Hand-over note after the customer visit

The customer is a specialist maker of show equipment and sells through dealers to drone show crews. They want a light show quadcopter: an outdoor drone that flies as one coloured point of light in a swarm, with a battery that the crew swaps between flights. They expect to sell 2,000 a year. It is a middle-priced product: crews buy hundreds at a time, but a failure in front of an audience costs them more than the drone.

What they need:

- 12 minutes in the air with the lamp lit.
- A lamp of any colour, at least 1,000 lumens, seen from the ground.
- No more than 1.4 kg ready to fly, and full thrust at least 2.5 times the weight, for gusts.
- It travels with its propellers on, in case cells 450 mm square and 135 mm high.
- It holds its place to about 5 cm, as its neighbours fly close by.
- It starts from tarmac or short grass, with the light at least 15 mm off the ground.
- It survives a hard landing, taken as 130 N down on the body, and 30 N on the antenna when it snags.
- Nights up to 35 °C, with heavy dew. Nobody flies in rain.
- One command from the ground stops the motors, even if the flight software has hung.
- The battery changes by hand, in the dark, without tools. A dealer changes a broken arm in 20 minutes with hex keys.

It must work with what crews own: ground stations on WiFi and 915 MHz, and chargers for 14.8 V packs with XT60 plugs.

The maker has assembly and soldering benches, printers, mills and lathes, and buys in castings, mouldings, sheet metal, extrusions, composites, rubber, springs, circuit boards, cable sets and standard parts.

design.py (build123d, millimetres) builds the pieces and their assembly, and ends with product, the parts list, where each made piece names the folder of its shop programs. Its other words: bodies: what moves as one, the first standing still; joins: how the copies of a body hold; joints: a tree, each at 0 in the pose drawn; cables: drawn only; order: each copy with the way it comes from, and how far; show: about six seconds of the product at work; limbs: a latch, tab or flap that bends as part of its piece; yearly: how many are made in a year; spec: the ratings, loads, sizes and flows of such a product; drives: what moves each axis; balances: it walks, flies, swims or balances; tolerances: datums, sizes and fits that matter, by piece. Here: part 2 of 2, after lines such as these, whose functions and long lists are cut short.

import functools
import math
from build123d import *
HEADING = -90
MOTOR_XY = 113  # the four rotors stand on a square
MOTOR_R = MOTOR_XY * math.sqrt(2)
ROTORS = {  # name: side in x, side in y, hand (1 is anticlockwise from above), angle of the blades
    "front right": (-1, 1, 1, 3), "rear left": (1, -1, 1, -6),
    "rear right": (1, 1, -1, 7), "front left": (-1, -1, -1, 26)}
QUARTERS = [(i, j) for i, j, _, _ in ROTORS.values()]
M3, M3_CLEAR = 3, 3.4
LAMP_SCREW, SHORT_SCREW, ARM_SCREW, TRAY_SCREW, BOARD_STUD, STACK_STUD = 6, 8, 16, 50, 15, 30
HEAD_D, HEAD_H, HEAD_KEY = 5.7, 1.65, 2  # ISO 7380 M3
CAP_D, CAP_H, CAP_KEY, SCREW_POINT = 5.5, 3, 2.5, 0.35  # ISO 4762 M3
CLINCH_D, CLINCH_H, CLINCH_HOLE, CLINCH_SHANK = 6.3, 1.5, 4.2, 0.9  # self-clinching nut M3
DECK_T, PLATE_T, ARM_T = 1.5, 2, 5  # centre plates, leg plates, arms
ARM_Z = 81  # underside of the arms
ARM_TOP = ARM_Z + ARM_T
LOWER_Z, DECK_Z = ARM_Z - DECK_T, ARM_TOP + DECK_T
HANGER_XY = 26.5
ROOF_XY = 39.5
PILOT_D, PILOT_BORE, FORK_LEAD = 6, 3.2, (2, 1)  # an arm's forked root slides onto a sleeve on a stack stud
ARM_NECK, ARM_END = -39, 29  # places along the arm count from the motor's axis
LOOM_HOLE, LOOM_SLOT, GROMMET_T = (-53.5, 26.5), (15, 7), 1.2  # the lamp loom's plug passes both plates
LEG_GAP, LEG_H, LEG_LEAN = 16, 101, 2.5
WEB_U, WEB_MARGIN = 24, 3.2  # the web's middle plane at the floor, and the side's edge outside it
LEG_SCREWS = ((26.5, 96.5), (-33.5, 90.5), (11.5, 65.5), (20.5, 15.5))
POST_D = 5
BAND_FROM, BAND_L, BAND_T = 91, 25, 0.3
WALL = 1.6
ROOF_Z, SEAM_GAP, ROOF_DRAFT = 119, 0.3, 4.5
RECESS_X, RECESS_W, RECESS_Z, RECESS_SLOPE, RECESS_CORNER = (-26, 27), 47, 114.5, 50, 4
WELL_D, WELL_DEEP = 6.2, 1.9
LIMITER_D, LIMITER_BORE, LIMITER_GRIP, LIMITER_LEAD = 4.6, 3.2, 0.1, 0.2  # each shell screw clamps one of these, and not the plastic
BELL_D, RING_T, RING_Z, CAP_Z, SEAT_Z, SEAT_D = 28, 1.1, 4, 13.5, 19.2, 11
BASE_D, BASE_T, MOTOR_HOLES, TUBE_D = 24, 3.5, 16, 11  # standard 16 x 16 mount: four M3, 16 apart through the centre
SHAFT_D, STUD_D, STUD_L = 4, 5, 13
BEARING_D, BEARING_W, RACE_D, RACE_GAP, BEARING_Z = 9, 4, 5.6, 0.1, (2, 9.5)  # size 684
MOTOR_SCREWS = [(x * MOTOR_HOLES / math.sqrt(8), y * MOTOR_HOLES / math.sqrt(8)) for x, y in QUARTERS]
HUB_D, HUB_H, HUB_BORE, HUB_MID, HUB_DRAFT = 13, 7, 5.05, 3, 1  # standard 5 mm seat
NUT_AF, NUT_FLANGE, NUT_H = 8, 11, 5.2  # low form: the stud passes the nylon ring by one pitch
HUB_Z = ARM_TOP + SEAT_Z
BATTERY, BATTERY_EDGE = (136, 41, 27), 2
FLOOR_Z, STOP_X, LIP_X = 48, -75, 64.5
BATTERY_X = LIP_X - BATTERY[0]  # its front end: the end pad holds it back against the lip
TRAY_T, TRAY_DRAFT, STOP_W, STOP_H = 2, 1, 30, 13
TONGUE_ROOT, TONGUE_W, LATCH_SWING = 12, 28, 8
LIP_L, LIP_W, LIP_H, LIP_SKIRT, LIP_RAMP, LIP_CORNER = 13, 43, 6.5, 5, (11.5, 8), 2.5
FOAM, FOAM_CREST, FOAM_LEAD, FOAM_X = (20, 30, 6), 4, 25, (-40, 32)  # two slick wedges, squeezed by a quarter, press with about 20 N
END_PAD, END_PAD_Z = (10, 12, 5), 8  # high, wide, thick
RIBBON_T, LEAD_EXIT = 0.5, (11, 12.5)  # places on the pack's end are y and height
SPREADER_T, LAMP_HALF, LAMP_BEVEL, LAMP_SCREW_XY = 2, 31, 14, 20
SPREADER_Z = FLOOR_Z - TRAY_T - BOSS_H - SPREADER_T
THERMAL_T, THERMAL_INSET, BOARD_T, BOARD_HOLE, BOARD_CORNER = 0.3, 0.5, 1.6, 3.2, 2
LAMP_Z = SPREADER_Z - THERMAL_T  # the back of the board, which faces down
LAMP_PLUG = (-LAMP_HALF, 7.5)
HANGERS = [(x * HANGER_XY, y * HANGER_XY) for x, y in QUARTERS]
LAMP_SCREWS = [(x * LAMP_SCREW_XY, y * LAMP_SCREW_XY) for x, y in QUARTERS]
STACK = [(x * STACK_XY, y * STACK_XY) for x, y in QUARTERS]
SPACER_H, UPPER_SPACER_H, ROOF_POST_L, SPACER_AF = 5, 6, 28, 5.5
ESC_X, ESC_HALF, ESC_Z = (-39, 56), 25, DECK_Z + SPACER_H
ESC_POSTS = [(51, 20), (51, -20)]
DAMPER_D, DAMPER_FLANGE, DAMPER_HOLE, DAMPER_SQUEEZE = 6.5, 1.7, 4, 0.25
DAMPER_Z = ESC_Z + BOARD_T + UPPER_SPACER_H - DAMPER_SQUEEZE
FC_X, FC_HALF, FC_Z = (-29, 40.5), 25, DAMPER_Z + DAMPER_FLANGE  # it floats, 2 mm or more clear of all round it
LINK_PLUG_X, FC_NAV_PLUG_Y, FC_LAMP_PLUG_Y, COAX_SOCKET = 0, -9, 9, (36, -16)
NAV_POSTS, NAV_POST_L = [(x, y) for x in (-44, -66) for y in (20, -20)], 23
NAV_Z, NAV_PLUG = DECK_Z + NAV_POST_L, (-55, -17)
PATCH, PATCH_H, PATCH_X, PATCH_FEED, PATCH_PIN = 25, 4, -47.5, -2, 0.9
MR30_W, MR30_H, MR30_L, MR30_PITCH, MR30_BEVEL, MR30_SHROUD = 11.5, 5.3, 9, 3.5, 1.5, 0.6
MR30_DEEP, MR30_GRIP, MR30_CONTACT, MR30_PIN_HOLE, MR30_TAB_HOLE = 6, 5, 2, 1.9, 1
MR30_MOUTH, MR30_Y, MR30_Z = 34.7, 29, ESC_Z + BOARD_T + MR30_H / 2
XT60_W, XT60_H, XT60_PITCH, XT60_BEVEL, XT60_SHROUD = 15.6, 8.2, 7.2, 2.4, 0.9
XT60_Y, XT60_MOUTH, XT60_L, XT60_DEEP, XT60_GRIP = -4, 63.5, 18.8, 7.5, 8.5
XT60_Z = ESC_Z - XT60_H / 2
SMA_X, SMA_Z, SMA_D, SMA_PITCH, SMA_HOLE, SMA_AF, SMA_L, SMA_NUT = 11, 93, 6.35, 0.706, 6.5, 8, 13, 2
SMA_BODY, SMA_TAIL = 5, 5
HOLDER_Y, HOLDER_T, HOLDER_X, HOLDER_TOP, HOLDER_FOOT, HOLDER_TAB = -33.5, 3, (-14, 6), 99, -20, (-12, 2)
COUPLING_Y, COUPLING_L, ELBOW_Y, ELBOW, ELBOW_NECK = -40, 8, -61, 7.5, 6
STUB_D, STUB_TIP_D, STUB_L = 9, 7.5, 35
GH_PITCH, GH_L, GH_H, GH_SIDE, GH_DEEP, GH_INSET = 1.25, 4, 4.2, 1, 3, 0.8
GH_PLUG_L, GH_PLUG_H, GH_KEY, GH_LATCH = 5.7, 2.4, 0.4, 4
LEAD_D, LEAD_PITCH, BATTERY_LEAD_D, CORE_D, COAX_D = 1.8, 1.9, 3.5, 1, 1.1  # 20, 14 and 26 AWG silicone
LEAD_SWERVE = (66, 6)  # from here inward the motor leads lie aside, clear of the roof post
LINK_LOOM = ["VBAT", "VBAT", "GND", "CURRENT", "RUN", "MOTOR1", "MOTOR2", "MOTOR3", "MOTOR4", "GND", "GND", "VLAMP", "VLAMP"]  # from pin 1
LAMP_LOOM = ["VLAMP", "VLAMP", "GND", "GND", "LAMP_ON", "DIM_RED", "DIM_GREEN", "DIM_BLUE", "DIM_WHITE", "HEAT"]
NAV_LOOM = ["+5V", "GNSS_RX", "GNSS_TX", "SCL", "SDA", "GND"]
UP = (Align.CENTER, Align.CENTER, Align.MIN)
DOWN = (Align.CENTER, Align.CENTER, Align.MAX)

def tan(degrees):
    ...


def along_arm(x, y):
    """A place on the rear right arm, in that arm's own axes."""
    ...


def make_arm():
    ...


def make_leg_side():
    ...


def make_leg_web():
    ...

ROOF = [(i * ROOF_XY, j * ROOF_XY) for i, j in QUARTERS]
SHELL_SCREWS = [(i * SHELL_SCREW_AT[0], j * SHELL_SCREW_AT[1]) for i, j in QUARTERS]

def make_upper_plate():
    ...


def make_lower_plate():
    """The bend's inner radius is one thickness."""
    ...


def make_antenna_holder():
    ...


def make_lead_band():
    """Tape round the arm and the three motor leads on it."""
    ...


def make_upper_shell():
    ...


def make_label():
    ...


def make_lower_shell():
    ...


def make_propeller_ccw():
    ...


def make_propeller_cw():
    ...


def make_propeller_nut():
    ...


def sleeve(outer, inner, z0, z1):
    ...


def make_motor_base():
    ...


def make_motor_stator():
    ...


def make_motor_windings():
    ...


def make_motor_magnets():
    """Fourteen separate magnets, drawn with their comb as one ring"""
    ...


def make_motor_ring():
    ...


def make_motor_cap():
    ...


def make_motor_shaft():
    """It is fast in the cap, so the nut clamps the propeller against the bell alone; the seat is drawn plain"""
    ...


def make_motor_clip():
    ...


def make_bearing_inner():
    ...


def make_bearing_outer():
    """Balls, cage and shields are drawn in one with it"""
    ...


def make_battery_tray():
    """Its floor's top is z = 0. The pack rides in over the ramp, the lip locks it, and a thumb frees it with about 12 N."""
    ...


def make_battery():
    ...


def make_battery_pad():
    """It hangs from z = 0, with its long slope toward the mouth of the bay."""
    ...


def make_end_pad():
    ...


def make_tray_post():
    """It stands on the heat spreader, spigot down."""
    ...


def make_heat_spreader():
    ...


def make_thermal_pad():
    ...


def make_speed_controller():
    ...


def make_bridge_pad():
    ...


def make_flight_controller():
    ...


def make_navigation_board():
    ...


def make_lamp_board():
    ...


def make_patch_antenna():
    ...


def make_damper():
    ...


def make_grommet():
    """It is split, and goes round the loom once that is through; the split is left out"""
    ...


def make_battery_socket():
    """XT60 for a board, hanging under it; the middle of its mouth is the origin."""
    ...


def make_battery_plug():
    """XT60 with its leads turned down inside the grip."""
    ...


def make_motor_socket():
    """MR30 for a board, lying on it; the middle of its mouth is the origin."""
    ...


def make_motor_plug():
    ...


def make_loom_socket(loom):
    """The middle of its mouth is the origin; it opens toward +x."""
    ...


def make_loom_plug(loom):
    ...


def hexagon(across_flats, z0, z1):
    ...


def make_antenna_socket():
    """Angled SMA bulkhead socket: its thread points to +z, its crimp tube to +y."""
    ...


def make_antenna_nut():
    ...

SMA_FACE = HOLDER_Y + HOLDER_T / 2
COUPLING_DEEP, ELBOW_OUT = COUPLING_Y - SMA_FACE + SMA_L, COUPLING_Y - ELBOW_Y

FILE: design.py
def make_antenna_elbow():
    with BuildPart() as elbow:
        with Locations((0, 0, ELBOW_OUT)):
            Box(ELBOW, ELBOW, ELBOW)
        chamfer(elbow.edges(), 0.8)
        Cylinder(ELBOW_NECK / 2, ELBOW_OUT, align=UP)
        add(hexagon(SMA_AF, 0, COUPLING_L))
        add(sleeve(SMA_AF, ELBOW_NECK, COUPLING_L + 4, COUPLING_L + 6))
        Cylinder(SMA_D / 2, COUPLING_DEEP, align=UP, mode=Mode.SUBTRACT)
    return elbow.part


def make_antenna_stub():
    with BuildPart() as stub:
        Cone(STUB_D / 2, STUB_TIP_D / 2, STUB_L, align=UP)
        fillet(stub.edges().group_by(Axis.Z)[-1], 2.5)
    return stub.part


# ---------------------------------------------------------------- fasteners
def make_screw(length):
    with BuildPart() as screw:
        with BuildSketch(Plane.XZ):
            with BuildLine():
                Polyline((HEAD_KEY * 0.65, HEAD_H), (0, HEAD_H), (0, -length), (M3 / 2 - SCREW_POINT, -length), (M3 / 2, SCREW_POINT - length), (M3 / 2, 0), (HEAD_D / 2, 0), (HEAD_D / 2, 0.3))
                RadiusArc((HEAD_D / 2, 0.3), (HEAD_KEY * 0.65, HEAD_H), -3)
            make_face()
        revolve(axis=Axis.Z)
        add(hexagon(HEAD_KEY, HEAD_H - 1.1, HEAD_H), mode=Mode.SUBTRACT)
    return screw.part


def make_cap_screw(length):
    with BuildPart() as screw:
        Cylinder(M3 / 2, length, align=DOWN)
        chamfer(screw.edges().group_by(Axis.Z)[0], SCREW_POINT)
        Cylinder(CAP_D / 2, CAP_H, align=UP)
        chamfer(screw.edges().group_by(Axis.Z)[-1], 0.25)
        add(hexagon(CAP_KEY, CAP_H - 1.6, CAP_H), mode=Mode.SUBTRACT)
    return screw.part


def make_stud(length):
    """Self-clinching: its head sinks flush into the sheet, and is left out"""
    with BuildPart() as stud:
        Cylinder(M3 / 2, length, align=UP)
        chamfer(stud.edges().group_by(Axis.Z)[-1], SCREW_POINT)
    return stud.part


def make_clinch_nut():
    with BuildPart() as nut:
        add(sleeve(CLINCH_D, M3, 0, CLINCH_H))
        add(sleeve(CLINCH_HOLE, M3, -CLINCH_SHANK, 0))
    return nut.part


def make_post(length):
    """A round standoff, tapped M3 right through."""
    with BuildPart() as post:
        Cylinder(POST_D / 2, length, align=UP)
        chamfer(post.edges().filter_by(GeomType.CIRCLE), 0.2)
        Cylinder(M3 / 2, length, align=UP, mode=Mode.SUBTRACT)
    return post.part


def make_limiter():
    """Its knurl is left plain"""
    with BuildPart() as limiter:
        Cylinder(LIMITER_D / 2, WALL, align=UP)
        chamfer(limiter.edges().filter_by(GeomType.CIRCLE), LIMITER_LEAD)
        Cylinder(LIMITER_BORE / 2, WALL, align=UP, mode=Mode.SUBTRACT)
    return limiter.part


def make_plain_spacer(length):
    """Untapped, so that it passes over the plain neck of a stud and seats on the plate."""
    with BuildPart() as spacer:
        Cylinder(PILOT_D / 2, length, align=UP)
        chamfer(spacer.edges().filter_by(GeomType.CIRCLE), 0.2)
        Cylinder(PILOT_BORE / 2, length, align=UP, mode=Mode.SUBTRACT)
    return spacer.part


def make_hexagon_post(length):
    with BuildPart() as post:
        add(hexagon(SPACER_AF, 0, length))
        Cylinder(M3 / 2, length, align=UP, mode=Mode.SUBTRACT)
    return post.part


def make_lock_nut():
    with BuildPart() as nut:
        Cylinder(2.6, 4, align=UP)
        fillet(nut.edges().group_by(Axis.Z)[-1], 0.5)
        add(hexagon(SPACER_AF, 0, 2.4))
        Cylinder(M3 / 2, 4, align=UP, mode=Mode.SUBTRACT)
    return nut.part


# ---------------------------------------------------------------- places
FLIP = Rot(180, 0, 0)
CORNERS = [Pos(i * MOTOR_XY, j * MOTOR_XY) * Rot(0, 0, math.degrees(math.atan2(j, i))) for i, j in QUARTERS]
MOTORS = [corner * Pos(0, 0, ARM_TOP) for corner in CORNERS]
HUBS = [Pos(i * MOTOR_XY, j * MOTOR_XY, HUB_Z) * Rot(0, 0, angle) for i, j, _, angle in ROTORS.values()]
UPRIGHT = Rot(90, 0, 0)  # a plate's y points up, and its thickness toward -y
LEG_OUT = LEG_GAP / 2 + PLATE_T
ESC_PLUG_Z, FC_PLUG_Z, LAMP_PLUG_Z = ESC_Z + BOARD_T + GH_H / 2, FC_Z + BOARD_T + GH_H / 2, LAMP_Z - BOARD_T - GH_H / 2
MOTOR_ENDS = [Pos(i * MR30_MOUTH, j * MR30_Y, MR30_Z) * Rot(0, 0, 90 - 90 * i) for i, j in QUARTERS]
LINK_ENDS = [Pos(LINK_PLUG_X, edge - GH_INSET, z) * Rot(0, 0, 90) for edge, z in ((ESC_HALF, ESC_PLUG_Z), (FC_HALF, FC_PLUG_Z))]
LAMP_ENDS = [Pos(FC_X[0] + GH_INSET, FC_LAMP_PLUG_Y, FC_PLUG_Z) * Rot(0, 0, 180), Pos(LAMP_PLUG[0] + GH_INSET, LAMP_PLUG[1], LAMP_PLUG_Z) * Rot(0, 180, 0)]
NAV_ENDS = [Pos(FC_X[0] + GH_INSET, FC_NAV_PLUG_Y, FC_PLUG_Z) * Rot(0, 0, 180), Pos(*NAV_PLUG, NAV_Z - GH_L) * Rot(0, 90, 0) * FLIP]

if __name__ == "__main__":
    lamp_screw, short_screw, arm_screw = map(make_screw, (LAMP_SCREW, SHORT_SCREW, ARM_SCREW))
    tray_screw, board_stud, stack_stud, clinch_nut = make_cap_screw(TRAY_SCREW), make_stud(BOARD_STUD), make_stud(STACK_STUD), make_clinch_nut()
    leg_spacer, nav_post, tray_post = make_post(LEG_GAP), make_post(NAV_POST_L), make_tray_post()
    pilot, board_spacer = map(make_plain_spacer, (ARM_T, SPACER_H))
    spacer, upper_spacer, roof_post = map(make_hexagon_post, (SPACER_H, UPPER_SPACER_H, ROOF_POST_L))
    arm, leg_side, leg_web, band = make_arm(), make_leg_side(), make_leg_web(), make_lead_band()
    base, stator, windings, magnets = make_motor_base(), make_motor_stator(), make_motor_windings(), make_motor_magnets()
    ring, cap, shaft, clip = make_motor_ring(), make_motor_cap(), make_motor_shaft(), make_motor_clip()
    inner_ring, outer_ring = make_bearing_inner(), make_bearing_outer()
    ccw, cw, propeller_nut = make_propeller_ccw(), make_propeller_cw(), make_propeller_nut()
    lock_nut, damper, limiter, grommet = make_lock_nut(), make_damper(), make_limiter(), make_grommet()
    motor_socket, motor_plug, bridge_pad, battery_pad = make_motor_socket(), make_motor_plug(), make_bridge_pad(), make_battery_pad()
    link_socket, lamp_socket, nav_socket, nav_header = map(make_loom_socket, (LINK_LOOM, LAMP_LOOM, NAV_LOOM, NAV_LOOM))
    link_plug, lamp_plug, nav_plug = map(make_loom_plug, (LINK_LOOM, LAMP_LOOM, NAV_LOOM))
    assembly = Compound(children=[
        Pos(0, 0, LOWER_Z) * make_lower_plate(),  # Lower plate-1
        Pos(0, 0, ARM_TOP) * make_upper_plate(),  # Upper plate-1
        *[c * Pos(0, 0, ARM_Z) * arm for c in CORNERS],  # Arm
        *[c * Pos(BAND_FROM - MOTOR_R, 0, ARM_Z) * band for c in CORNERS],  # Lead band
        *[c * Pos(0, y, 0) * UPRIGHT * leg_side for c in CORNERS for y in (-LEG_GAP / 2, LEG_OUT)],  # Leg side
        *[c * Pos(WEB_U, 0, 0) * Rot(0, LEG_LEAN - 90, 0) * Pos(0, 0, -PLATE_T / 2) * leg_web for c in CORNERS],  # Leg web
        *[c * Pos(u, LEG_GAP / 2, z) * UPRIGHT * leg_spacer for c in CORNERS for u, z in LEG_SCREWS],  # Leg spacer
        *[c * Pos(u, -s * LEG_OUT, z) * Rot(s * 90, 0, 0) * short_screw for c in CORNERS for s in (1, -1) for u, z in LEG_SCREWS],  # Leg screw with thread lock
        *[m * base for m in MOTORS],  # Motor base
        *[m * stator for m in MOTORS],  # Motor stator
        *[m * windings for m in MOTORS],  # Motor windings
        *[m * Pos(0, 0, z) * outer_ring for m in MOTORS for z in BEARING_Z],  # Motor bearing outer ring
        *[m * Pos(0, 0, z) * inner_ring for m in MOTORS for z in BEARING_Z],  # Motor bearing inner ring
        *[m * magnets for m in MOTORS],  # Motor magnets
        *[m * ring for m in MOTORS],  # Motor rotor ring
        *[m * cap for m in MOTORS],  # Motor bell cap
        *[m * shaft for m in MOTORS],  # Motor shaft
        *[m * clip for m in MOTORS],  # Motor shaft clip
        *[c * Pos(x, y, ARM_Z) * FLIP * short_screw for c in CORNERS for x, y in MOTOR_SCREWS],  # Motor screw with thread lock
        *[h * ccw for h in HUBS[:2]],  # Propeller CCW
        *[h * cw for h in HUBS[2:]],  # Propeller CW
        *[h * Pos(0, 0, HUB_H) * propeller_nut for h in HUBS[:2]],  # Black propeller lock nut
        *[h * Pos(0, 0, HUB_H) * propeller_nut for h in HUBS[2:]],  # Blue propeller lock nut
        *[Pos(x, y, LOWER_Z) * stack_stud for x, y in STACK],  # Stack stud
        *[Pos(x, y, ARM_Z) * pilot for x, y in STACK],  # Arm pilot
        *[Pos(x, y, DECK_Z) * clinch_nut for x, y in HANGERS],  # Clinch nut
        *[Pos(x, y, ARM_TOP) * board_stud for x, y in ESC_POSTS],  # Board stud
        *[Pos(x, y, DECK_Z) * roof_post for x, y in ROOF],  # Roof post
        *[Pos(x, y, LOWER_Z) * FLIP * arm_screw for x, y in ROOF],  # Arm screw with thread lock
        *[Pos(x, y, DECK_Z) * spacer for x, y in STACK],  # Stack spacer
        *[Pos(x, y, DECK_Z) * board_spacer for x, y in ESC_POSTS],  # Board spacer
        *[Pos(x, y, ESC_Z + BOARD_T) * upper_spacer for x, y in STACK],  # Controller spacer
        Pos(0, 0, ESC_Z) * make_speed_controller(),  # Speed controller board-1
        *[Pos(0, 0, DECK_Z) * Rot(0, 0, turn) * bridge_pad for turn in (0, 180)],  # Bridge thermal pad
        *[end * motor_socket for end in MOTOR_ENDS],  # Motor socket
        *[end * motor_plug for end in MOTOR_ENDS],  # Motor plug
        Pos(XT60_MOUTH, XT60_Y, XT60_Z) * make_battery_socket(),  # Battery socket-1
        *[Pos(x, y, DAMPER_Z) * damper for x, y in STACK],  # Damper
        Pos(0, 0, FC_Z) * make_flight_controller(),  # Flight controller board-1
        *[Pos(x, y, FC_Z + BOARD_T + DAMPER_FLANGE - DAMPER_SQUEEZE) * lock_nut for x, y in STACK],  # Lock nut
        *[Pos(x, y, ESC_Z + BOARD_T) * lock_nut for x, y in ESC_POSTS],  # Lock nut
        *[Pos(x, y, DECK_Z) * nav_post for x, y in NAV_POSTS],  # Navigation post
        *[Pos(x, y, ARM_TOP) * FLIP * short_screw for x, y in NAV_POSTS],  # Post screw with thread lock
        Pos(0, 0, NAV_Z + BOARD_T) * FLIP * make_navigation_board(),  # Navigation board-1
        Pos(PATCH_X, 0, NAV_Z + BOARD_T) * make_patch_antenna(),  # Patch antenna-1
        *[Pos(x, y, NAV_Z + BOARD_T) * short_screw for x, y in NAV_POSTS],  # Post screw with thread lock
        Pos(SMA_X, SMA_FACE, SMA_Z) * UPRIGHT * make_antenna_holder(),  # Antenna holder-1
        Pos(SMA_X, SMA_FACE, SMA_Z) * UPRIGHT * make_antenna_socket(),  # Antenna socket-1
        Pos(SMA_X, SMA_FACE - HOLDER_T, SMA_Z) * UPRIGHT * make_antenna_nut(),  # Antenna nut-1
        Pos(SMA_X, COUPLING_Y, SMA_Z) * UPRIGHT * make_antenna_elbow(),  # Antenna elbow-1
        Pos(SMA_X - ELBOW / 2, ELBOW_Y, SMA_Z) * Rot(0, -90, 0) * make_antenna_stub(),  # Antenna stub-1
        Pos(0, 0, FLOOR_Z) * make_battery_tray(),  # Battery tray-1
        *[Pos(x, y, SPREADER_Z + SPREADER_T) * tray_post for x, y in HANGERS],  # Tray post
        *[Pos(x, y, SPREADER_Z) * FLIP * tray_screw for x, y in HANGERS],  # Tray screw with thread lock
        *[Pos(x, 0, LOWER_Z) * battery_pad for x in FOAM_X],  # Battery pad
        Pos(STOP_X - END_PAD_Z * tan(TRAY_DRAFT), 0, FLOOR_Z + END_PAD_Z) * Rot(0, 90 - TRAY_DRAFT, 0) * make_end_pad(),  # Battery end pad-1
        Pos(BATTERY_X, 0, FLOOR_Z) * make_battery(),  # Battery-1
        Pos(XT60_MOUTH, XT60_Y, XT60_Z) * make_battery_plug(),  # Battery plug-1
        Pos(0, 0, SPREADER_Z) * make_heat_spreader(),  # Heat spreader-1
        Pos(0, 0, LAMP_Z) * make_thermal_pad(),  # Thermal pad-1
        Pos(0, 0, LAMP_Z) * FLIP * make_lamp_board(),  # Lamp board-1
        *[Pos(x, y, SPREADER_Z + SPREADER_T) * clinch_nut for x, y in LAMP_SCREWS],  # Clinch nut
        *[Pos(x, y, LAMP_Z - BOARD_T) * FLIP * lamp_screw for x, y in LAMP_SCREWS],  # Lamp screw with thread lock
        *[Pos(*LOOM_HOLE, z) * grommet for z in (ARM_TOP, LOWER_Z)],  # Loom grommet
        *[end * link_socket for end in LINK_ENDS],  # Link socket
        *[end * link_plug for end in LINK_ENDS],  # Link plug
        *[end * lamp_socket for end in LAMP_ENDS],  # Lamp socket
        *[end * lamp_plug for end in LAMP_ENDS],  # Lamp plug
        NAV_ENDS[0] * nav_socket,  # Navigation socket-1
        NAV_ENDS[1] * nav_header,  # Navigation header-1
        *[end * nav_plug for end in NAV_ENDS],  # Navigation plug
        Pos(0, 0, 0) * make_lower_shell(),  # Lower shell-1
        *[Pos(x, y, LOWER_Z - WALL) * limiter for x, y in SHELL_SCREWS],  # Compression limiter
        *[Pos(x, y, LOWER_Z - WALL) * FLIP * short_screw for x, y in SHELL_SCREWS],  # Shell screw with locking patch
        Pos(0, 0, 0) * make_upper_shell(),  # Upper shell-1
        *[Pos(x, y, ROOF_Z - WELL_DEEP - WALL) * limiter for x, y in ROOF],  # Compression limiter
        Pos(sum(RECESS_X) / 2, 0, RECESS_Z) * make_label(),  # Label-1
        *[Pos(x, y, ROOF_Z - WELL_DEEP) * short_screw for x, y in ROOF],  # Roof screw with locking patch
    ])
    assembly.move(Rot(0, 0, HEADING))

# ---------------------------------------------------------------- product
VOLTS, KV = 14.8, 1500
MOTOR = f"brushless outrunner motor 2207, {KV} KV, shaft 5, sensorless"
ANTENNA, SOCKET = "stub antenna 915 MHz, angled SMA plug", "SMA bulkhead socket, angled, 13 mm thread, with U.FL lead"
LAMINATE, ALLOY_5052, ALLOY_6061 = "phenolic laminate", "aluminium 5052-H32", "aluminium 6061-T6"


def turned(point):
    """A point or direction of the drone's own axes, as the drone stands."""
    return [round(v, 3) + 0 for v in Vector(*point).rotate(Axis.Z, HEADING)]


def copies(piece, *numbers):
    return [f"{piece}-{n}" for n in numbers]


def every(piece, count, first=1):
    return copies(piece, *range(first, first + count))


def made(folder, material, finish):
    return {"folder": folder, "material": material, "finish": finish}


def bought(name, material, finish, grams, *threads):
    return {"bought": name, "material": material, "finish": finish, "grams": grams, **({"threads": list(threads)} if threads else {})}


def thread(d, pitch, z0, z1, male=False, at=(0, 0)):
    return {"male": male, "d": d, "pitch": pitch, "from": [*at, z0], "to": [*at, z1]}


def screw(length, finish="stainless steel"):
    return {"bought": f"ISO7380 M3x{length}", "material": "stainless steel 304", "finish": finish}


def post(length):
    return bought(f"round standoff M3 x {length}, 5 across, tapped through", ALLOY_6061, "black anodised", round(0.033 * length, 1), thread(M3, 0.5, 0, length))


def hexagon_post(length, finish="aluminium"):
    return bought(f"hexagon standoff M3 x {length}, 5.5 across flats, tapped through", ALLOY_6061, finish, round(0.052 * length, 1), thread(M3, 0.5, 0, length))


def plain_spacer(length):
    return bought(f"aluminium round spacer M3 x {length}, plain, outside {PILOT_D}", "aluminium", "aluminium", round(0.054 * length, 2))


def clinched(name):
    return {"bought": name, "material": "stainless steel 304", "finish": "stainless steel"}


def propeller(hand):
    return bought(f"two-blade propeller 7 x 5, {hand}, 5 mm bore, balanced", "PA6-GF30", "black plastic", 5.5)


def connector(kind, loom):
    return bought(f"JST GH {kind}, {len(loom)} ways, 1.25 pitch", "PA6", "#e9e2cf plastic", round(0.04 * len(loom), 2))


def propeller_lock_nut(colour):
    return bought(f"flanged nylon-insert lock nut M5, {colour}", "aluminium 7075-T6", f"{colour} anodised", 0.7, thread(STUD_D, 0.8, 0, NUT_H))


PIECES = {
    "Lower plate": made("lower_plate", ALLOY_5052, "black anodised"),
    "Upper plate": made("upper_plate", ALLOY_6061, "black anodised"),
    "Arm": made("arm", ALLOY_6061, "black anodised"),
    "Leg side": made("leg_side", LAMINATE, "black plastic"),
    "Leg web": made("leg_web", LAMINATE, "black plastic"),
    "Antenna holder": made("antenna_holder", LAMINATE, "black plastic"),
    "Upper shell": made("upper_shell", "PC", "#eeeef6 plastic"),  # milky, light-diffusing grade
    "Lower shell": made("lower_shell", "PC", "#eeeef6 plastic"),
    "Battery tray": made("battery_tray", "PA6-GF30", "#a9ada5 plastic"),
    "Battery end pad": made("end_pad", "foam", "black foam"),
    "Tray post": made("tray_post", ALLOY_6061, "aluminium"),  # both ends are set in heat-conducting paste
    "Heat spreader": made("heat_spreader", ALLOY_5052, "clear anodised"),
    "Thermal pad": made("thermal_pad", "silicone", "grey rubber"),  # firm, glass-reinforced bonding sheet
    "Bridge thermal pad": made("bridge_thermal_pad", "silicone", "grey rubber"),  # soft gap filler
    "Speed controller board": made("speed_controller", "FR4", "blue plastic"),
    "Flight controller board": made("flight_controller", "FR4", "blue plastic"),
    "Navigation board": made("navigation_board", "FR4", "green plastic"),
    "Lamp board": made("lamp_board", "FR4", "white plastic"),
    "Motor base": bought(MOTOR, "aluminium 7075-T6", "black anodised", 3.2, *(thread(M3, 0.5, 0, BASE_T, at=p) for p in MOTOR_SCREWS)),
    "Motor stator": bought(MOTOR, "electrical steel M270-35A", "dark grey paint", 7.5),  # a stack of laminations, epoxy coated
    "Motor windings": bought(MOTOR, "copper", "copper", 5),
    "Motor bearing outer ring": bought(MOTOR, "bearing steel 100Cr6", "steel", 0.7),
    "Motor bearing inner ring": bought(MOTOR, "bearing steel 100Cr6", "steel", 0.3),
    "Motor magnets": bought(MOTOR, "neodymium", "nickel", 5.5),
    "Motor rotor ring": bought(MOTOR, "steel", "blackened steel", 6.5),
    "Motor bell cap": bought(MOTOR, "aluminium 7075-T6", "#1c46d8 paint", 2.3),  # blue anodised
    "Motor shaft": bought(MOTOR, "stainless steel 420", "steel", 3.5, thread(STUD_D, 0.8, SEAT_Z, SEAT_Z + STUD_L, male=True)),
    "Motor shaft clip": bought(MOTOR, "stainless spring steel 301", "steel", 0.1),
    "Motor plug": bought("MR30-F plug, three poles, 30 A peak", "PA6", "#f5b81c plastic", 1.1),
    "Motor socket": bought("MR30PW-M board socket, three poles, 30 A peak", "PA6", "#f5b81c plastic", 1.3),
    "Propeller CCW": propeller("anticlockwise"), "Propeller CW": propeller("clockwise"),
    "Black propeller lock nut": propeller_lock_nut("black"),
    "Blue propeller lock nut": {**propeller_lock_nut("blue"), "finish": "#1c46d8 paint"},  # anodised
    "Battery": bought(f"lithium polymer pack 4S {VOLTS} V 3.7 Ah 30C, with 25 mm five-way balance lead, thermistor on a 25 mm two-way lead, and pull loop", "lithium polymer", "black plastic", 372),
    "Battery pad": bought("self-adhesive wedge strip 20 x 6 of soft foam in a slick polyethylene skin, 30 long", "foam", "black foam", 0.2),
    "Battery plug": bought("XT60 plug 60 A, angled outlet", "PA6", "#f5b81c plastic", 4),
    "Battery socket": bought("XT60PW-M board socket 60 A", "PA6", "#f5b81c plastic", 4),
    "Link socket": connector("side-entry board socket", LINK_LOOM), "Link plug": connector("plug", LINK_LOOM),
    "Lamp socket": connector("side-entry board socket", LAMP_LOOM), "Lamp plug": connector("plug", LAMP_LOOM),
    "Navigation socket": connector("side-entry board socket", NAV_LOOM), "Navigation plug": connector("plug", NAV_LOOM),
    "Navigation header": connector("top-entry board socket", NAV_LOOM),
    "Patch antenna": bought("GNSS ceramic patch antenna 25 x 25 x 4", "ceramic", "#c9b08a paint", 10),  # bare ceramic with a silvered patch
    "Antenna socket": bought(SOCKET, "brass C360", "gold", 4, thread(SMA_D, SMA_PITCH, 0, SMA_L, male=True)),
    "Antenna nut": bought("SMA panel nut 1/4-36", "brass C360", "gold", 0.4, thread(SMA_D, SMA_PITCH, 0, SMA_NUT)),
    "Antenna elbow": bought(ANTENNA, "brass C360", "gold", 5, thread(SMA_D, SMA_PITCH, 0, COUPLING_DEEP)),
    "Antenna stub": bought(ANTENNA, "TPU", "black rubber", 2.5),
    "Lead band": {**bought("silver cloth tape 25 mm", "fabric", "#aab6c2 plastic", 0.4), "flexible": True},
    "Label": {**bought("self-adhesive polyester label 48 x 42, for the unit's number", "PET", "#dde7ee plastic", 0.3), "flexible": True},
    "Loom grommet": bought("split oval rubber grommet for a 15 x 7 slot, 1.5 mm panel", "rubber EPDM", "black rubber", 0.3),
    "Compression limiter": bought("knurled heat-set compression limiter for M3, 1.6 long", "brass C360", "brass", 0.1),
    "Damper": bought("silicone damping grommet M3 for a 4 mm hole", "silicone", "blue rubber", 0.1),
    "Leg spacer": post(LEG_GAP), "Navigation post": post(NAV_POST_L),
    "Stack spacer": hexagon_post(SPACER_H), "Controller spacer": hexagon_post(UPPER_SPACER_H, "red anodised"), "Roof post": hexagon_post(ROOF_POST_L),
    "Arm pilot": plain_spacer(ARM_T), "Board spacer": plain_spacer(SPACER_H),
    "Stack stud": clinched(f"STUD M3x{STACK_STUD}"), "Board stud": clinched(f"STUD M3x{BOARD_STUD}"), "Clinch nut": clinched("CLINCH M3"),
    "Lock nut": {"bought": "ISO10511 M3", "material": "stainless steel 304", "finish": "stainless steel"},
    "Leg screw with thread lock": screw(SHORT_SCREW), "Motor screw with thread lock": screw(SHORT_SCREW),
    "Post screw with thread lock": screw(SHORT_SCREW),
    "Arm screw with thread lock": screw(ARM_SCREW), "Lamp screw with thread lock": screw(LAMP_SCREW),
    "Tray screw with thread lock": {**screw(TRAY_SCREW), "bought": f"ISO4762 M3x{TRAY_SCREW}"},
    # Liquid thread lock would craze the shells.
    "Roof screw with locking patch": screw(SHORT_SCREW, "blackened steel"), "Shell screw with locking patch": screw(SHORT_SCREW)}

PROPELLERS = every("Propeller CCW", 2) + every("Propeller CW", 2)
PROPELLER_NUTS = every("Black propeller lock nut", 2) + every("Blue propeller lock nut", 2)
JOINTS = [f"{name} rotor" for name in ROTORS]


def motor_rotor(k):
    return [f"Motor {part}-{k}" for part in ("bell cap", "rotor ring", "magnets", "shaft", "shaft clip")] + every("Motor bearing inner ring", 2, 2 * k - 1)


def motor_stator(k):
    return [f"Motor {part}-{k}" for part in ("base", "stator", "windings")] + every("Motor bearing outer ring", 2, 2 * k - 1)


def put(what, way, travel=40):
    return {"put": [what] if isinstance(what, str) else what, "from": turned(way), "travel": travel}


ABOVE, BELOW, AHEAD, BEHIND, LEFT, RIGHT = (0, 0, 1), (0, 0, -1), (-1, 0, 0), (1, 0, 0), (0, -1, 0), (0, 1, 0)
PLUGGED = [("Link plug-1", "Link socket-1", "Speed controller board-1"), ("Link plug-2", "Link socket-2", "Flight controller board-1"),
           ("Lamp plug-1", "Lamp socket-1", "Flight controller board-1"), ("Lamp plug-2", "Lamp socket-2", "Lamp board-1"),
           ("Navigation plug-1", "Navigation socket-1", "Flight controller board-1"), ("Navigation plug-2", "Navigation header-1", "Navigation board-1"),
           ("Battery plug-1", "Battery socket-1", "Speed controller board-1"),
           *((f"Motor plug-{k}", f"Motor socket-{k}", "Speed controller board-1") for k in (1, 2, 3, 4))]
CLINCHED = {"Lower plate-1": every("Stack stud", 4), "Upper plate-1": every("Board stud", 2) + every("Clinch nut", 4), "Heat spreader-1": every("Clinch nut", 4, 5)}
LIMITERS = {"Lower shell-1": every("Compression limiter", 4), "Upper shell-1": every("Compression limiter", 4, 5)}


def arm_steps(k):
    """An arm is built up aside, slid between the plates onto its pilot, and bolted at once.

    To change one, take off the shells, pull its plug, and undo its arm screw and its tray screw."""
    i, j = QUARTERS[k - 1]
    near, far = (j, -i, 0), (-j, i, 0)
    return [{"group": f"arm {k}", "steps": [
        {"put": [f"Arm-{k}"]}, put(motor_stator(k) + motor_rotor(k), ABOVE), put(every("Motor screw with thread lock", 4, 4 * k - 3), BELOW),
        put(f"Leg side-{2 * k - 1}", near), put(every("Leg spacer", 4, 4 * k - 3), far), put(every("Leg screw with thread lock", 4, 8 * k - 7), near),
        put(f"Leg web-{k}", far), put(f"Leg side-{2 * k}", far), put(every("Leg screw with thread lock", 4, 8 * k - 3), far),
        {"put": [f"Lead band-{k}"], "in_place": "wound"}]},
        put(f"@arm {k}", (i, j, 0), 70), put(f"Roof post-{k}", ABOVE), put(f"Arm screw with thread lock-{k}", BELOW)]


ORDER = [
    {"put": ["Lower plate-1"]}, put(every("Stack stud", 4), BELOW), put(every("Battery pad", 2), BELOW),
    put(every("Arm pilot", 4), ABOVE), put("Antenna holder-1", ABOVE),
    {"group": "deck", "steps": [
        {"put": ["Upper plate-1"]}, put(every("Clinch nut", 4), ABOVE), put(every("Board stud", 2), BELOW),
        put(every("Navigation post", 4), ABOVE), put(every("Post screw with thread lock", 4), BELOW)]},
    put("@deck", ABOVE), *(step for k in (1, 2, 3, 4) for step in arm_steps(k)),
    {"put": ["Antenna socket-1"], "path": [turned((0, SMA_L + 0.1, 0)), [0, 0, 30]]}, put("Antenna nut-1", LEFT),
    put(every("Stack spacer", 4), ABOVE), put(every("Board spacer", 2), ABOVE), put("Loom grommet-1", ABOVE), put("Loom grommet-2", BELOW),
    {"group": "lamp", "steps": [
        {"put": ["Heat spreader-1"]}, put(every("Clinch nut", 4, 5), ABOVE), put("Thermal pad-1", BELOW),
        {"group": "lamp board", "steps": [{"put": ["Lamp board-1"]}, put("Lamp socket-2", BELOW)]},
        put("@lamp board", BELOW), put(every("Lamp screw with thread lock", 4), BELOW),
        put("Battery tray-1", ABOVE), put(every("Tray post", 4), ABOVE), put("Battery end pad-1", BEHIND, 20)]},
    put("@lamp", BELOW, 60), put(every("Tray screw with thread lock", 4), BELOW, 70), put(every("Bridge thermal pad", 2), ABOVE),
    {"group": "power", "steps": [
        {"put": ["Speed controller board-1"]}, put(["Link socket-1", *every("Motor socket", 4)], ABOVE), put("Battery socket-1", BELOW)]},
    put("@power", ABOVE), put(every("Controller spacer", 4), ABOVE), put(every("Lock nut", 2, 5), ABOVE),
    *(put(f"Motor plug-{k}", (i, 0, 0), 7) for k, (i, _) in enumerate(QUARTERS, 1)),
    {"group": "controller", "steps": [
        {"put": ["Flight controller board-1"]}, put(["Link socket-2", "Lamp socket-1", "Navigation socket-1"], ABOVE), put(every("Damper", 4), ABOVE)]},
    put("@controller", ABOVE), put(every("Lock nut", 4), ABOVE),
    put(every("Link plug", 2), RIGHT, 8), put([*every("Lamp plug", 2), "Navigation plug-1"], AHEAD, 8),
    {"group": "navigation", "steps": [
        {"put": ["Navigation board-1"]}, put("Navigation header-1", BELOW), put("Patch antenna-1", ABOVE), put("Navigation plug-2", BELOW)]},
    put("@navigation", ABOVE), put(every("Post screw with thread lock", 4, 5), ABOVE),
    {"group": "tub", "steps": [{"put": ["Lower shell-1"]}, put(LIMITERS["Lower shell-1"], ABOVE)]},
    put("@tub", BELOW, 90), put(every("Shell screw with locking patch", 4), BELOW, 70),
    {"group": "canopy", "steps": [{"put": ["Upper shell-1"]}, put(LIMITERS["Upper shell-1"], ABOVE)]},
    put("@canopy", ABOVE, 60), put(every("Roof screw with locking patch", 4), ABOVE), put("Label-1", ABOVE),
    put(["Antenna elbow-1", "Antenna stub-1"], LEFT, 15),
    put(PROPELLERS, ABOVE), put(PROPELLER_NUTS, ABOVE), put("Battery-1", BEHIND, 160), put("Battery plug-1", BEHIND, 20)]


def cable(d, finish, *points):
    """Points are places on the frame, each with the way that the cable runs there."""
    return {"d": d, "finish": finish, "through": [["frame", turned(p), turned(way)] for p, way in points]}

def motor_lead(i, j, n):
    """From the windings along the arm, under the spacer and the band, past the roof post and up into its plug."""
    def on_arm(u, v, z):
        return i * (u + v) / math.sqrt(2), j * (u - v) / math.sqrt(2), z
    v, low, inward = (n - 1) * LEAD_PITCH, ARM_TOP + LEAD_D / 2, (-i, -j, 0)
    plug = (i * (MR30_MOUTH + MR30_GRIP), j * (MR30_Y - (n - 1) * MR30_PITCH), MR30_Z)
    return cable(LEAD_D, "black rubber",
                 (on_arm(MOTOR_R - 8.5, v, low + 2.2), inward), (on_arm(MOTOR_R - 24, v, low), inward), (on_arm(BAND_FROM - 1, v, low), inward),
                 (on_arm(LEAD_SWERVE[0], v + LEAD_SWERVE[1], DECK_Z + 1.5), (-i * 0.6, -j, 0.25)), (plug, (-i, -j * 0.4, 0.3)))


def battery_lead(side):
    """Its belly lets the plug come right out while the pack is latched."""
    x, y, end = XT60_MOUTH + XT60_GRIP / 2, XT60_Y + side * XT60_PITCH / 2, BATTERY_X + BATTERY[0]
    leaves = LEAD_EXIT[0] + side * (XT60_PITCH / 2 + 0.4)
    return cable(BATTERY_LEAD_D, "black rubber", ((end, leaves, FLOOR_Z + LEAD_EXIT[1]), (1, -0.7, 0)),
                 ((x + 4, y + 4, FLOOR_Z + 22), (0.1, -0.6, 1)), ((x, y, XT60_Z - XT60_H / 2), (-0.4, 0, 1)))


def loom_cores(loom, ends, *bends):
    """Each pin's core from plug to plug. A bend is a place, the way of the loom there, and the step from one core to the next."""
    cores = []
    for k, net in enumerate(loom):
        place = k - (len(loom) - 1) / 2
        (a, out), (b, back) = (((end * Pos(GH_PLUG_L - GH_DEEP, place * GH_PITCH)).position, end.x_axis.direction) for end in ends)
        between = []
        for point, way, step in ((Vector(p), Vector(w), Vector(s)) for p, w, s in bends):
            row = way.cross(step).normalized() * CORE_D * (k % 2 - 0.5) * (step.length < CORE_D)  # a narrow run lies in two rows
            between.append((point + step * place + row, way))
        colour = "black" if net == "GND" else "red" if net in ("VBAT", "VLAMP", "+5V") else "grey"
        cores.append(cable(CORE_D, f"{colour} rubber", (a, out), *between, (b, -back)))
    return cores


LINK_BEND = (FC_PLUG_Z - ESC_PLUG_Z) / 2
# Rails
#   14.8 V, 14 A hovering, 60 A at most, held there by the flight controller: battery > XT60 pair, the only switch > speed controller
#     > four bridges, 20 A peak in a phase > MR30 pair and three 20 AWG leads to each motor; a rotor's place is read from the idle phase
#     As on most multirotors nothing may open this path in flight, so it has no fuse and the pack no cut-out: the flight controller
#     reads volts and current and lands at low charge, and the charger reads the cells at the pack's balance lead and the thermistor at a lead of its own.
#   14.8 V, 0.4 A, fused at 1 A: speed controller > thirteen-way loom, with four throttle lines, the run line and the current reading > flight controller
#   14.8 V, 1 A, fused at 2 A on a branch of its own: speed controller > the same loom > across the flight controller > ten-way loom,
#     with the lamp's on line, four dimming lines and a thermistor > lamp board: two strings of 0.18 A each in red, green, blue and white
#     The lamp is dark unless the on line is held high, and a second thermistor puts it out at 80 C whatever the processor does.
#   5 V, 0.5 A: converter on the flight controller > six-way loom, with serial port and I2C > RTK receiver and compass
#   3.3 V, 0.5 A: regulator on the flight controller > processor, watchdog, inertial sensor, barometer, memory and both radios
#   3.3 V, 0.1 A: converter on the speed controller > its four controllers and the current amplifier
#   Stop: the four bridges are held in reset unless the run line is high. The processor drops it at the kill command of the 915 MHz radio,
#     the watchdog drops it by resetting a processor that hangs, and the WiFi module, with a processor of its own, pulls it down over both.
CABLES = [
    *(motor_lead(i, j, n) for i, j in QUARTERS for n in range(3)), battery_lead(1), battery_lead(-1),
    *loom_cores(LINK_LOOM, LINK_ENDS, ((LINK_PLUG_X, ESC_HALF - GH_INSET + GH_PLUG_L - GH_DEEP + LINK_BEND, ESC_PLUG_Z + LINK_BEND), ABOVE, (-GH_PITCH, 0, 0))),
    *loom_cores(NAV_LOOM, NAV_ENDS, ((-41, -10, 101.5), (-1, -0.25, -0.7), (0, -GH_PITCH, 0)), ((-50, -14.5, 97.5), (-1, -0.5, 0), (0, -GH_PITCH, 0))),
    *loom_cores(LAMP_LOOM, LAMP_ENDS, ((-47, 11, 102), (-1, 0.5, -0.5), (-0.3, -0.5, 0)), ((*LOOM_HOLE, DECK_Z), BELOW, (-0.6, 0, 0)),
                ((*LOOM_HOLE, LOWER_Z - 2), BELOW, (-0.6, 0, 0)), ((*LOOM_HOLE, FLOOR_Z + 16), BELOW, (0, 0.6, 0)),
                ((*LOOM_HOLE, FLOOR_Z + 3), BELOW, (0.6, 0, 0)), ((-47, 16, 38), (0.8, -1, -0.3), (0.5, 0.4, 0))),
    cable(COAX_D, "black rubber", ((SMA_X, SMA_FACE + SMA_NUT + 2, SMA_Z + SMA_TAIL), ABOVE), ((SMA_X + 6, -27, FC_PLUG_Z + 0.5), (1, 0.4, 0.1)),
          ((*COAX_SOCKET, FC_PLUG_Z - 0.5), (1, 0.6, 0)))]


def spin(turns, seconds, **words):
    return {"move": {joint: 360 * turns for joint in JOINTS}, "seconds": seconds, **words}


product = {
    "name": "Light show quadcopter drone",
    "yearly": 2000,
    "pieces": PIECES,
    "bodies": {"frame": [], **{joint: motor_rotor(k + 1) + [PROPELLERS[k], PROPELLER_NUTS[k]] for k, joint in enumerate(JOINTS)}},
    "joins": [
        *([socket, on, "solder"] for _, socket, on in PLUGGED),
        *([plug, socket, "press"] for plug, socket, _ in PLUGGED),  # the XT60 and MR30 grip by sprung pins, the others latch
        *([fastener, on, "press"] for on, fasteners in CLINCHED.items() for fastener in fasteners),
        *([limiter, on, "press"] for on, limiters in LIMITERS.items() for limiter in limiters),  # heat-set, so the plastic fills the knurl
        ["Patch antenna-1", "Navigation board-1", "glue"],  # adhesive back; its pin is soldered too
        *([pad, "Lower plate-1", "glue"] for pad in every("Battery pad", 2)), ["Battery end pad-1", "Battery tray-1", "glue"],
        ["Antenna holder-1", "Lower plate-1", "glue"], ["Label-1", "Upper shell-1", "glue"],
        ["Thermal pad-1", "Lamp board-1", "glue"], ["Heat spreader-1", "Thermal pad-1", "glue"],
        *([f"Lead band-{k}", f"Arm-{k}", "glue"] for k in (1, 2, 3, 4))],
    "joints": [{"name": joint, "type": "hinge", "on": "frame", "moves": joint, "at": turned((i * MOTOR_XY, j * MOTOR_XY, HUB_Z)), "axis": [0, 0, hand]}
               for joint, (i, j, hand, _) in zip(JOINTS, ROTORS.values())],
    # It hovers at 9,000 rpm and 0.039 N m; 16,000 rpm takes 0.12 N m and 20 A, and lifts 3.1 times the weight, or 2.8 with the pack's current capped at 60 A.
    "drives": [{"joint": joint, "by": [f"Motor stator-{k + 1}", f"Motor magnets-{k + 1}"], "rated": 0.07, "peak": 0.13, "speed": 16000 * 6, "brake": False}
               for k, joint in enumerate(JOINTS)],
    "limbs": [{"name": "battery latch", "of": "Battery tray-1", "box": [[TONGUE_ROOT + 1, -LIP_W / 2 - 0.1, -TRAY_T - LIP_SKIRT - 1], [LIP_X + LIP_L + 1, LIP_W / 2 + 0.1, LIP_H + 1]],
               "at": turned((TONGUE_ROOT + 1, 0, FLOOR_Z - TRAY_T / 2)), "axis": turned((0, 1, 0)), "range": [0, LATCH_SWING]}],
    "balances": True,  # in flight, by the flight controller; on the ground it stands on its legs
    "tolerances": {
        "Arm": {"general": "ISO 2768-mK", "datums": [[ARM_NECK, 0, 0], [*along_arm(ROOF_XY, ROOF_XY), ARM_T / 2]],
                "features": [{"at": [*along_arm(HANGER_XY, HANGER_XY), ARM_T / 2], "position": 0.2}]}},
    "cables": CABLES,
    "order": ORDER,
    "show": [spin(1, 1.2), {"light": True, "seconds": 0.6}, spin(13, 3.2, steady=True), spin(15, 1)],
    "spec": {"grams": 1100, "volts": VOLTS, "watts": 215, "run_hours": 0.2, "use": "outdoor",
             "loads": [{"on": "Upper plate-1", "newtons": 130, "way": [0, 0, -1]},  # a landing at 1 m/s, twice the usual
                       {"on": "Antenna elbow-1", "newtons": 30, "way": [0, 0, -1]}]}}
